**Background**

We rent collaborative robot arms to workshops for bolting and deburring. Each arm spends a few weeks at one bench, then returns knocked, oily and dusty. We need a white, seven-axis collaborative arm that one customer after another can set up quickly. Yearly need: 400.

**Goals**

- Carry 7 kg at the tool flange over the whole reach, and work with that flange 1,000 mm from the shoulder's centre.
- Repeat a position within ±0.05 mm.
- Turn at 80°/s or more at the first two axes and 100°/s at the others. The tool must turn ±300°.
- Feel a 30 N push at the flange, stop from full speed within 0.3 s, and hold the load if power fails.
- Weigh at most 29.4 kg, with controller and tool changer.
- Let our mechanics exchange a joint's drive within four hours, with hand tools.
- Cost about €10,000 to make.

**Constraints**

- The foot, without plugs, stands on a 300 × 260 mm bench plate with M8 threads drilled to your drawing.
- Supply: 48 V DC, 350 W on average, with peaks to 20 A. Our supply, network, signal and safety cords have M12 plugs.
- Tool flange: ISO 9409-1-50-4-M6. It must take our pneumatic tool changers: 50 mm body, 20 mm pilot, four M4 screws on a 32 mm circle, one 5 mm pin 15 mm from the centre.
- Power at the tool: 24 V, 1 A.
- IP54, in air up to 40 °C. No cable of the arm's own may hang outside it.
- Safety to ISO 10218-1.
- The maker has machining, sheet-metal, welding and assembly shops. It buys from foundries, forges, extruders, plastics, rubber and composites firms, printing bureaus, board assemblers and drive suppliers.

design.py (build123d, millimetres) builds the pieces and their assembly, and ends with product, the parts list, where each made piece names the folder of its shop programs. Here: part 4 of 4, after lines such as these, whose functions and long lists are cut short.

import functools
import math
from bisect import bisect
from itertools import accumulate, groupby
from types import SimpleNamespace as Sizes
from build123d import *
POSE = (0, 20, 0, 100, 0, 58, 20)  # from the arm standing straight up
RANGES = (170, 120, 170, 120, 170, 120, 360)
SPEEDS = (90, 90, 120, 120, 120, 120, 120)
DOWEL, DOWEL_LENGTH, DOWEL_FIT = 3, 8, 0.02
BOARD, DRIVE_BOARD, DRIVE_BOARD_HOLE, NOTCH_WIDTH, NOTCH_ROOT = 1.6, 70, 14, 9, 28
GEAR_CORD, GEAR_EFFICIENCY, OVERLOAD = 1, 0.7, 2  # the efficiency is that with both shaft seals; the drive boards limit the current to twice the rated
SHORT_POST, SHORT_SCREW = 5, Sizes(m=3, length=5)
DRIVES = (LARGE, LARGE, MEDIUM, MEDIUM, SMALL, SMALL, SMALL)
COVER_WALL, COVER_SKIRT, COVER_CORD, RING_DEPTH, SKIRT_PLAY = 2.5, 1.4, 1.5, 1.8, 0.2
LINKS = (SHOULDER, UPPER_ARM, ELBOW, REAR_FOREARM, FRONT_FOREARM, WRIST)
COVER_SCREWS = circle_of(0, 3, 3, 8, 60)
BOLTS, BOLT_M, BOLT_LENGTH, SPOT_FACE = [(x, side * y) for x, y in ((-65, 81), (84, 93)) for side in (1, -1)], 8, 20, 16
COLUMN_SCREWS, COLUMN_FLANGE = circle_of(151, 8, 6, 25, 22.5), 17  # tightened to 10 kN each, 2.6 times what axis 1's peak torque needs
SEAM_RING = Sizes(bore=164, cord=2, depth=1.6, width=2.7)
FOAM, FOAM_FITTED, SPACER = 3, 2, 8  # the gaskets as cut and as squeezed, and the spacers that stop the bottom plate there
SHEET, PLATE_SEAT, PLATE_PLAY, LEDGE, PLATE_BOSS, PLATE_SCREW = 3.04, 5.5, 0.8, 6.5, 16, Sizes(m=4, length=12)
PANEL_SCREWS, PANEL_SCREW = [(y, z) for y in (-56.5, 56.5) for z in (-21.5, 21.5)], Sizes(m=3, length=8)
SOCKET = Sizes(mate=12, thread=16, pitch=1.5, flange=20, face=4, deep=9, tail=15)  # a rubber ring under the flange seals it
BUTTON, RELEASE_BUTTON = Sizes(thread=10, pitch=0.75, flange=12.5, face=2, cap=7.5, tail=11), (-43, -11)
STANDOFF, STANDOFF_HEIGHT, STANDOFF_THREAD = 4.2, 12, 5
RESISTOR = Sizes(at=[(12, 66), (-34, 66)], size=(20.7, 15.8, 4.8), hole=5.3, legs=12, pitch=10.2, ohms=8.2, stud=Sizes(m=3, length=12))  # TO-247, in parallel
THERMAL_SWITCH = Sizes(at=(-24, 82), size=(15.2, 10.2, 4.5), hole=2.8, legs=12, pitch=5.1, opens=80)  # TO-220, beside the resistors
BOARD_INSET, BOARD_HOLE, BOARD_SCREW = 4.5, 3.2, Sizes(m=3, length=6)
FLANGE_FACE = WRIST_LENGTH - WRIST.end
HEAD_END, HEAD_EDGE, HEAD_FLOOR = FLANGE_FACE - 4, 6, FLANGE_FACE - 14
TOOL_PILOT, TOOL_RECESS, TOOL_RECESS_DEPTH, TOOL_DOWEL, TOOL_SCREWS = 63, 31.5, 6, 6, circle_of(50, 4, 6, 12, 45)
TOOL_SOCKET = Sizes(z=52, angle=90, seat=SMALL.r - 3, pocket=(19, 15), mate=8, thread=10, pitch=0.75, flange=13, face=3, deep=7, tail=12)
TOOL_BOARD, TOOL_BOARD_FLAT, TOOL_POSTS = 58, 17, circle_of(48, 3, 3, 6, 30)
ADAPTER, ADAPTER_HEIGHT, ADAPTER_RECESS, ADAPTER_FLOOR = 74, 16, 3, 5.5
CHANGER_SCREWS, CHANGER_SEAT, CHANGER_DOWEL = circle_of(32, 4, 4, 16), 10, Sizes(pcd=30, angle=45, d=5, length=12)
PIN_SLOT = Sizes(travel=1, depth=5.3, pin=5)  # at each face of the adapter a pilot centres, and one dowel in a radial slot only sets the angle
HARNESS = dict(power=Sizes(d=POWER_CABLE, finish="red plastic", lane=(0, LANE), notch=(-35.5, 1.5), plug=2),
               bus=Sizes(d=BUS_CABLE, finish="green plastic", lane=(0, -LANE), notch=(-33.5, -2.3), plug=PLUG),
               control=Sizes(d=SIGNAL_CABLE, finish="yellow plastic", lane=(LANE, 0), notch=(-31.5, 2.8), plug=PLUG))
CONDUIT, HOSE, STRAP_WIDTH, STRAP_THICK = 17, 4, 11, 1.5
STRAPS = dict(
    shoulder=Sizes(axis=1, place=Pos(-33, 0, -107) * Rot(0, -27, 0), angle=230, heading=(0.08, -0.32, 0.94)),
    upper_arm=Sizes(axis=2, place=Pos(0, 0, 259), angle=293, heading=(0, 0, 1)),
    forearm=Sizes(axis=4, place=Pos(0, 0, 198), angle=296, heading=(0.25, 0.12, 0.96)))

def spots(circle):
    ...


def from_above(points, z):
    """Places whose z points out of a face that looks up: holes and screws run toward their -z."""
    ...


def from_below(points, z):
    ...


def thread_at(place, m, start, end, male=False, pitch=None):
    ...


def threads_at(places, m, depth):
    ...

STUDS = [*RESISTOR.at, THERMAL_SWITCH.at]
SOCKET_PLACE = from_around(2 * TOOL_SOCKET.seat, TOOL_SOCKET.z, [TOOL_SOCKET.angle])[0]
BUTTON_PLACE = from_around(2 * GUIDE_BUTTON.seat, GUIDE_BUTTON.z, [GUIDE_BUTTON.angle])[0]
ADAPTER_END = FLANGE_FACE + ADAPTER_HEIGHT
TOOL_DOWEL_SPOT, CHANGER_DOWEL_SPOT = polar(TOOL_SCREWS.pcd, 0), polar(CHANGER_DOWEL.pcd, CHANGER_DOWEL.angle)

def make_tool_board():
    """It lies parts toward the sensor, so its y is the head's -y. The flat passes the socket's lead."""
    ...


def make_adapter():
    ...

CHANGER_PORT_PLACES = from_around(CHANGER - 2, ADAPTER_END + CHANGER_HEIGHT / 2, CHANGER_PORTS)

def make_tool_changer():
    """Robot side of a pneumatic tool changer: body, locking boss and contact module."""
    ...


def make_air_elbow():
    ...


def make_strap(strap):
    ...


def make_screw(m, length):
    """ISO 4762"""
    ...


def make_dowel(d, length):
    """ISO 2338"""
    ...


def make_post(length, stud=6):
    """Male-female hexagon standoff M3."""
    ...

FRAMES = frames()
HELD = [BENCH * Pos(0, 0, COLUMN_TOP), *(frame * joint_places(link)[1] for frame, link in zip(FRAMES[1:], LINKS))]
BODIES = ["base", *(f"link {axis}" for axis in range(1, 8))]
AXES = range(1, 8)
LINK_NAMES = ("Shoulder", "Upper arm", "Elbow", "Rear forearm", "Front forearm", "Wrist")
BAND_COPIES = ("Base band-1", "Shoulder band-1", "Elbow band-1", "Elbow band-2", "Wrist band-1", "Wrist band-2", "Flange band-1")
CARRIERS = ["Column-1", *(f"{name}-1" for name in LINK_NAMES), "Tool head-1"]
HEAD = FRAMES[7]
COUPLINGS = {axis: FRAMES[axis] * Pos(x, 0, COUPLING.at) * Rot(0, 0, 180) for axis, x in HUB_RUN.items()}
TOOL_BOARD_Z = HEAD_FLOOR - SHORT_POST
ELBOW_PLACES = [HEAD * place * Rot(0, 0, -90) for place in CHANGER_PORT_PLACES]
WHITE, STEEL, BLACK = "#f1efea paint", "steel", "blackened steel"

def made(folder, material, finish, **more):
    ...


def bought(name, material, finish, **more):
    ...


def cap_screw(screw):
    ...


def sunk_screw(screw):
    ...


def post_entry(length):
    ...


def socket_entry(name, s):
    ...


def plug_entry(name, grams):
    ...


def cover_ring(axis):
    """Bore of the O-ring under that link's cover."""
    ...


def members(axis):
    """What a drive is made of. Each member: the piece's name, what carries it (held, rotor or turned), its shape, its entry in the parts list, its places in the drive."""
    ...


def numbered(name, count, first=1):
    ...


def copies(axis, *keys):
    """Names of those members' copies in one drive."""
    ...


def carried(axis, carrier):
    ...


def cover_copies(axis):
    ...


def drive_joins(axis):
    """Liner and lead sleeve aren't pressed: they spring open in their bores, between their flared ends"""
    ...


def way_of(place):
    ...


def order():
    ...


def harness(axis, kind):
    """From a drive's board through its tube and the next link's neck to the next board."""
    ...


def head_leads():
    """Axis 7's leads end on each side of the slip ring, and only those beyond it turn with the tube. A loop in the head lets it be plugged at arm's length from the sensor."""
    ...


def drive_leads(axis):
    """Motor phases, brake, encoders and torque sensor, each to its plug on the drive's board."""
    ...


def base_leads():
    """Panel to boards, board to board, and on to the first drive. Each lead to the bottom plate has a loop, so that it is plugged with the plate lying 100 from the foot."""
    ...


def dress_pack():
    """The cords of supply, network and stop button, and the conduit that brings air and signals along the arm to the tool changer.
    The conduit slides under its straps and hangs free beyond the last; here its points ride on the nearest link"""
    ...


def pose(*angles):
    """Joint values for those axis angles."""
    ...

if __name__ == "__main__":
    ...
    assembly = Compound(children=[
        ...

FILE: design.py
        *[HEAD * place * make_post(SHORT_POST) for place in from_below(spots(TOOL_POSTS), HEAD_FLOOR)],  # Tool board post
        HEAD * Pos(0, 0, TOOL_BOARD_Z) * Rot(180, 0, 0) * make_tool_board(),  # Tool board-1
        *[HEAD * place * make_screw(SHORT_SCREW.m, SHORT_SCREW.length) for place in from_below(spots(TOOL_POSTS), TOOL_BOARD_Z - BOARD)],  # Tool board screw
        HEAD * Pos(*TOOL_DOWEL_SPOT, FLANGE_FACE + PIN_SLOT.pin - 2 * TOOL_DOWEL) * make_dowel(TOOL_DOWEL, 2 * TOOL_DOWEL),  # Tool dowel-1
        HEAD * make_adapter(),  # Adapter-1
        *[HEAD * place * make_screw(TOOL_SCREWS.m, TOOL_SCREWS.length) for place in from_above(spots(TOOL_SCREWS), FLANGE_FACE + ADAPTER_FLOOR)],  # Adapter screw
        HEAD * Pos(*CHANGER_DOWEL_SPOT, ADAPTER_END - PIN_SLOT.pin) * make_dowel(CHANGER_DOWEL.d, CHANGER_DOWEL.length),  # Changer dowel-1
        HEAD * make_tool_changer(),  # Tool changer-1
        *[HEAD * place * make_screw(CHANGER_SCREWS.m, CHANGER_SCREWS.length) for place in from_above(spots(CHANGER_SCREWS), ADAPTER_END + CHANGER_SEAT)],  # Changer screw
        *[place * make_air_elbow() for place in ELBOW_PLACES],  # Air elbow
        FRAMES[1] * STRAPS["shoulder"].place * make_strap(STRAPS["shoulder"]),  # Shoulder strap-1
        FRAMES[2] * STRAPS["upper_arm"].place * make_strap(STRAPS["upper_arm"]),  # Upper arm strap-1
        FRAMES[4] * STRAPS["forearm"].place * make_strap(STRAPS["forearm"]),  # Forearm strap-1
    ])

    folder_of = lambda name: name.lower().replace(" ", "_")
    straps = {1: ["Shoulder strap-1"], 2: ["Upper arm strap-1"], 4: ["Forearm strap-1"]}
    on_head = ["Tool socket-1", "Guide button-1", "Changer dowel-1", *numbered("Tool board post", 3), "Tool board-1", *numbered("Tool board screw", 3), "Tool dowel-1", "Adapter-1", *numbered("Adapter screw", 4),
               "Tool changer-1", *numbered("Changer screw", 4), *numbered("Air elbow", 2)]
    product = {
        "name": "ROKAE xMate7 Pro collaborative robot arm",
        "yearly": 400,
        "pieces": {
            **{name: made(folder_of(name), "aluminium A356", WHITE) for name in ("Foot", "Column", *LINK_NAMES)},
            **{f"{name} cover": made(f"{folder_of(name)}_cover", "PC-ABS", "#f1efea plastic") for name in LINK_NAMES},
            **{f"{name} cover O-ring": {"bought": f"ORING {cover_ring(axis)}x{COVER_CORD}"} for axis, name in enumerate(LINK_NAMES, 1)},
            **{name: made(folder_of(name), "rubber NBR", "black rubber") for name in ("Base band", "Shoulder band", "Elbow band", "Wrist band", "Flange band")},
            **{name: made(folder_of(name), "aluminium 6061-T6", "#b5162b paint") for name in ("Base ring", "Wrist ring")},
            **{m.name: m.entry for axis in AXES for m in members(axis).values()},
            **{f"{name} board": made(f"{name.lower()}_board", "FR4", "green plastic") for name in ("Controller", "Power", "Tool")},
            **{f"{name} strap": bought(f"hook-and-loop cable strap {STRAP_WIDTH} x {length}", "fabric", "black fabric", flexible=True) for name, length in (("Shoulder", 450), ("Upper arm", 450), ("Forearm", 400))},
            "Bottom plate": made("bottom_plate", "aluminium 5052-H32", "aluminium"),
            "Connector panel": made("connector_panel", "aluminium 5052-H32", "#26262a paint", threads=[thread_at(Pos(*RELEASE_BUTTON, SHEET), BUTTON.thread, 0, SHEET, pitch=BUTTON.pitch)]),
            "Tool head": made("tool_head", "aluminium 6061-T6", WHITE, threads=[thread_at(SOCKET_PLACE, TOOL_SOCKET.thread, 0, 4, pitch=TOOL_SOCKET.pitch), thread_at(BUTTON_PLACE, BUTTON.thread, 0, 5, pitch=BUTTON.pitch)]),
            "Adapter": made("adapter", "aluminium 6061-T6", "aluminium"),
            "Column dowel": {"bought": f"ISO2338 {DOWEL}x{DOWEL_LENGTH}"},
            "Tool dowel": {"bought": f"ISO2338 {TOOL_DOWEL}x{2 * TOOL_DOWEL}"},
            "Changer dowel": {"bought": f"ISO2338 {CHANGER_DOWEL.d}x{CHANGER_DOWEL.length}"},
            "Column screw": cap_screw(COLUMN_SCREWS),
            "Column washer": {"bought": f"ISO7089 M{COLUMN_SCREWS.m}"},  # 300 HV
            "Mounting bolt": {**cap_screw(Sizes(m=BOLT_M, length=BOLT_LENGTH)), "finish": "zinc steel", "hosted": True},
            "Plate screw": sunk_screw(PLATE_SCREW),
            "Base board screw": cap_screw(BOARD_SCREW),
            "Panel screw": cap_screw(PANEL_SCREW),
            "Cover screw": sunk_screw(COVER_SCREWS),
            "Tool board screw": cap_screw(SHORT_SCREW),
            "Adapter screw": cap_screw(TOOL_SCREWS),
            "Changer screw": cap_screw(CHANGER_SCREWS),
            "Standoff": bought(f"blind self-clinching standoff M{BOARD_SCREW.m} x {STANDOFF_HEIGHT} for a {STANDOFF} hole", "mild steel S235", "zinc steel",
                               threads=threads_at([Pos(0, 0, STANDOFF_HEIGHT)], BOARD_SCREW.m, STANDOFF_THREAD)),
            "Column O-ring": {"bought": f"ORING {SEAM_RING.bore}x{SEAM_RING.cord}"},
            **{f"{name} gasket": made(f"{name.lower()}_gasket", "foam", "black rubber") for name in ("Plate", "Panel")},  # closed-cell EPDM
            "Plate spacer": bought(f"aluminium round spacer M{PLATE_SCREW.m} x {FOAM_FITTED}, plain, outside {SPACER}", "aluminium 6061-T6", "aluminium"),
            "Brake resistor": bought(f"power resistor TO-247, {RESISTOR.ohms} ohm, 150 W on a metal plate, 400 W for 0.3 s", "bakelite", "black plastic", grams=5),
            "Thermal switch": bought(f"bimetal thermal switch TO-220, opens at {THERMAL_SWITCH.opens} C, 48 V, 0.5 A", "PPS-GF40", "black plastic", grams=2),
            "Resistor stud": {"bought": f"STUD M{RESISTOR.stud.m}x{RESISTOR.stud.length}"},
            "Resistor nut": {"bought": f"ISO10511 M{RESISTOR.stud.m}"},
            **{f"{name} button": bought("sealed momentary push button M10 x 0.75, IP67, 60 V, 2 A", "brass", "blackened steel", threads=[thread_at(Location(), BUTTON.thread, 0, BUTTON.tail, True, BUTTON.pitch)])
               for name in ("Brake release", "Guide")},
            "Harness coupling": bought("hybrid in-line connector, 2 contacts of 30 A and 10 of 2 A, latched, with a snap-in foot", "PA6", "black plastic", grams=7),
            "Tool board post": post_entry(SHORT_POST),
            # The supply's inlet has pins and its plug the sleeves, so no live pin is bare; all five sockets are drawn alike
            "Supply socket": socket_entry("M12 panel connector, L-coded, 4 pins, front mount, 63 V, 16 A a pin", SOCKET),
            "Signal socket": socket_entry("M12 panel connector, A-coded, 12 pins, front mount, 30 V, 1.5 A", SOCKET),
            "Safety socket": socket_entry("M12 panel connector, A-coded, 8 pins, front mount, 30 V, 2 A", SOCKET),
            "Network socket": socket_entry("M12 panel connector, D-coded, 4 pins, front mount, Ethernet", SOCKET),
            "Socket nut": bought("lock nut M16 x 1.5, 19 across flats", "brass", "nickel", threads=[thread_at(Location(), SOCKET.thread, 0, 3, pitch=SOCKET.pitch)]),
            **{f"{name} plug": plug_entry(f"M12 cable plug, {code}-coded, {pins} pins, straight, moulded on its cord", 18) for name, code, pins in (("Supply", "L", 4), ("Network", "D", 4), ("Safety", "A", 8))},
            "Socket cap": plug_entry("screw cap for an M12 socket, with its sealing ring", 2),
            "Tool socket": socket_entry("M8 panel connector, A-coded, 8 pins, front mount, 30 V, 1.5 A", TOOL_SOCKET),
            "Tool changer": bought("pneumatic tool changer for 10 kg, robot side, with contact module", "aluminium 7075-T6", "#2a2a2c paint", grams=150, threads=threads_at(CHANGER_PORT_PLACES, 5, 6)),
            "Air elbow": bought("push-in elbow M5 for 4 mm tube", "PBT-GF30", "#2c3f9e plastic", grams=6, threads=[thread_at(Location(), 5, 0, 4, male=True)]),
        },
        "bodies": {
            "base": ["Foot-1", "Column-1", *carried(1, "held")],
            **{BODIES[axis]: [CARRIERS[axis], BAND_COPIES[axis - 1], *carried(axis, "turned"), *carried(axis + 1, "held"), *straps.get(axis, []),
                              *(on_head if axis == 7 else cover_copies(axis)), *(["Wrist ring-1"] if axis == 6 else []), *([f"Harness coupling-{axis // 2}"] if axis in COUPLINGS else [])] for axis in AXES},
            **{f"rotor {axis}": carried(axis, "rotor") for axis in AXES},
        },
        "joins": [
            *(join for axis in AXES for join in drive_joins(axis)),
            *([f"{name} cover-1", f"{name}-1", "snap"] for name, link in zip(LINK_NAMES, LINKS) if link.dome),  # four ramped catches hold about 100 N, and a blade in the notch frees them
            *([name, "Bottom plate-1", "press"] for name in (*numbered("Standoff", 8), *numbered("Resistor stud", len(STUDS)))),  # clinched: the plate's metal flows into a groove under each head
            ["Plate gasket-1", "Bottom plate-1", "glue"], ["Panel gasket-1", "Foot-1", "glue"],
            *([names[0], CARRIERS[axis], "tie"] for axis, names in straps.items()),
            ["Base ring-1", "Column-1", "glue"], ["Wrist ring-1", "Wrist-1", "glue"], ["Column dowel-1", "Foot-1", "press"], ["Changer dowel-1", "Tool changer-1", "press"],
        ],
        "joints": [
            *({"name": f"axis {axis}", "type": "hinge", "on": BODIES[axis - 1], "moves": BODIES[axis], "at": list(at.position), "axis": way_of(at), "range": [-limit - drawn, limit - drawn]}
              for axis, at, limit, drawn in zip(AXES, HELD, RANGES, POSE)),
            *({"name": f"motor {axis}", "type": "hinge", "on": BODIES[axis - 1], "moves": f"rotor {axis}", "at": list((at * Pos(0, 0, s.stack_top)).position), "axis": way_of(at)}
              for axis, at, s in zip(AXES, HELD, DRIVES)),
        ],

        "couples": [{"follows": f"motor {axis}", "drive": f"axis {axis}", "ratio": -s.ratio, "between": copies(axis, "wave generator", "flexspline"), "unit": True} for axis, s in zip(AXES, DRIVES)],
        "drives": [{"joint": f"axis {axis}", "by": copies(axis, "stator", "rotor"), "rated": s.rated, "peak": OVERLOAD * s.rated, "speed": speed, "brake": True}
                   for axis, s, speed in zip(AXES, DRIVES, SPEEDS)],
        "tools": [{"on": "Tool head-1", "at": list((HEAD * Pos(0, 0, FLANGE_FACE)).position), "payload_kg": 7}],
        "carries": [{"on": ["Tool head-1"], "newtons": 69}],
        # Rails. Nothing carries mains.
        #   48 V, 7.3 A typical and 20 A peak, from a supply outside, on both pin pairs of the supply socket. The controller slows a move that would draw more.
        #   Motor rail, 48 V: 20 A fuse and two switches in series on the power board, then from drive board to drive board on the red cable, 1.5 mm2, with plugs for 30 A peak.
        #     It is charged through a resistor before the second switch closes. Above 54.6 V a comparator switches the two brake resistors across it, which take 730 W.
        #     If they stay on for 0.25 s, a timer opens both switches. Their thermal switch, on a white pair, stops the arm at 80 C; both safety controllers read the resistors back.
        #   Logic rail, 48 V, 1 A: 3.5 A fuse, never switched, on the yellow cable to every drive board and the tool board. Encoders, sensors, bus and tool stay alive in a stop.
        #   Brake rail, 48 V, 0.8 A, and the two torque-off lines, 48 V: from the logic rail through switches of their own, on the yellow cable. The motors cannot feed them.
        #   24 V, 1.5 A: converter on the power board, for the stop circuit and, through a 2 A fuse, the signal socket. 5 V, 1.5 A: converter on the power board, through the link cable to the controller board.
        #   5 V and 3.3 V, 0.5 A, from the logic rail, and 12 V for the gates, from the first torque-off line: converters on each drive board. 24 V, 1 A: converter on the tool board.
        # Stop
        #   The cord in the safety socket has two channels, each with its own test pulses and a contact of the stop button, of a guard and of the enabling switch. Either stop contact gives
        #   a stop of category 1: the drives brake the arm in 0.22 s and hold it. By wire alone, the brake rail drops after 0.3 s and the brakes close in 30 ms; after 0.45 s the motor rail
        #   opens and every bridge loses its gate supply. Each channel has its safety controller, which latches the stop until it is reset, reads all switched rails back, and cuts at once
        #   on a fault. One checks the joints' position, speed and torque as the drives' controllers report them, the other as their monitors do.
        #   The brake release button on the panel feeds the brake rail alone. With the bridges dead, a joint then opens its brake in pulses while its torque sensor feels a hand push it.
        # In each joint, from its own drive board
        #   motor: three-phase bridge, three leads through the rear shield, 24 A peak at most. Brake: 48 V coil, two low-side switches in series and a clamp, white pair; it closes without power.
        #   both encoders: one read head with two channels, grey lead through the board; it keeps the turns of axis 7 while the brake holds. Torque sensor: two bridges, grey lead through
        #   the output tube, plugged at both ends. One channel of each goes to the drive's controller, the other to its monitor, which can take the gate supply and close the brake by itself.
        #   EtherCAT: green cable from the controller board through every output tube to the tool board. On axis 7 all leads pass a slip ring. The guide button goes to the tool board. There is no fan.
        "cables": [
            *base_leads(),
            *(lead for axis in AXES for lead in drive_leads(axis)),
            *(harness(axis, kind) for axis in range(1, 7) for kind in HARNESS),
            *head_leads(),
            *dress_pack(),
        ],
        "order": order(),
        "show": [
            {"move": pose(-25, -15, 0, 65, 0, 105, -80), "seconds": 0.9},
            {"move": pose(-55, 27, 0, 85, 0, 68, -180), "seconds": 0.9},
            {"move": pose(-55, 36, 0, 92, 0, 52, -180), "seconds": 0.6},
            {"move": pose(-55, 36, 0, 92, 0, 52, 185), "seconds": 3.1, "steady": True},
            {"move": pose(-79, 41, 35, 92, -27, 56, 204), "seconds": 0.8},
            {"move": pose(-32, 41, -35, 92, 27, 56, 165), "seconds": 1},
            {"move": pose(-55, 27, 0, 85, 0, 68, 185), "seconds": 0.7},
            {"move": pose(*POSE), "seconds": 1.5},
        ],
        "stands": False,
        "part_of": "bolting and deburring cell",
        "mounted": ["Foot-1", *numbered("Mounting bolt", 4)],
        "spec": {"grams": 29400, "volts": 48, "watts": 350, "ip": 54, "mates": [["Tool head-1", "PCD 50"]]},
    }
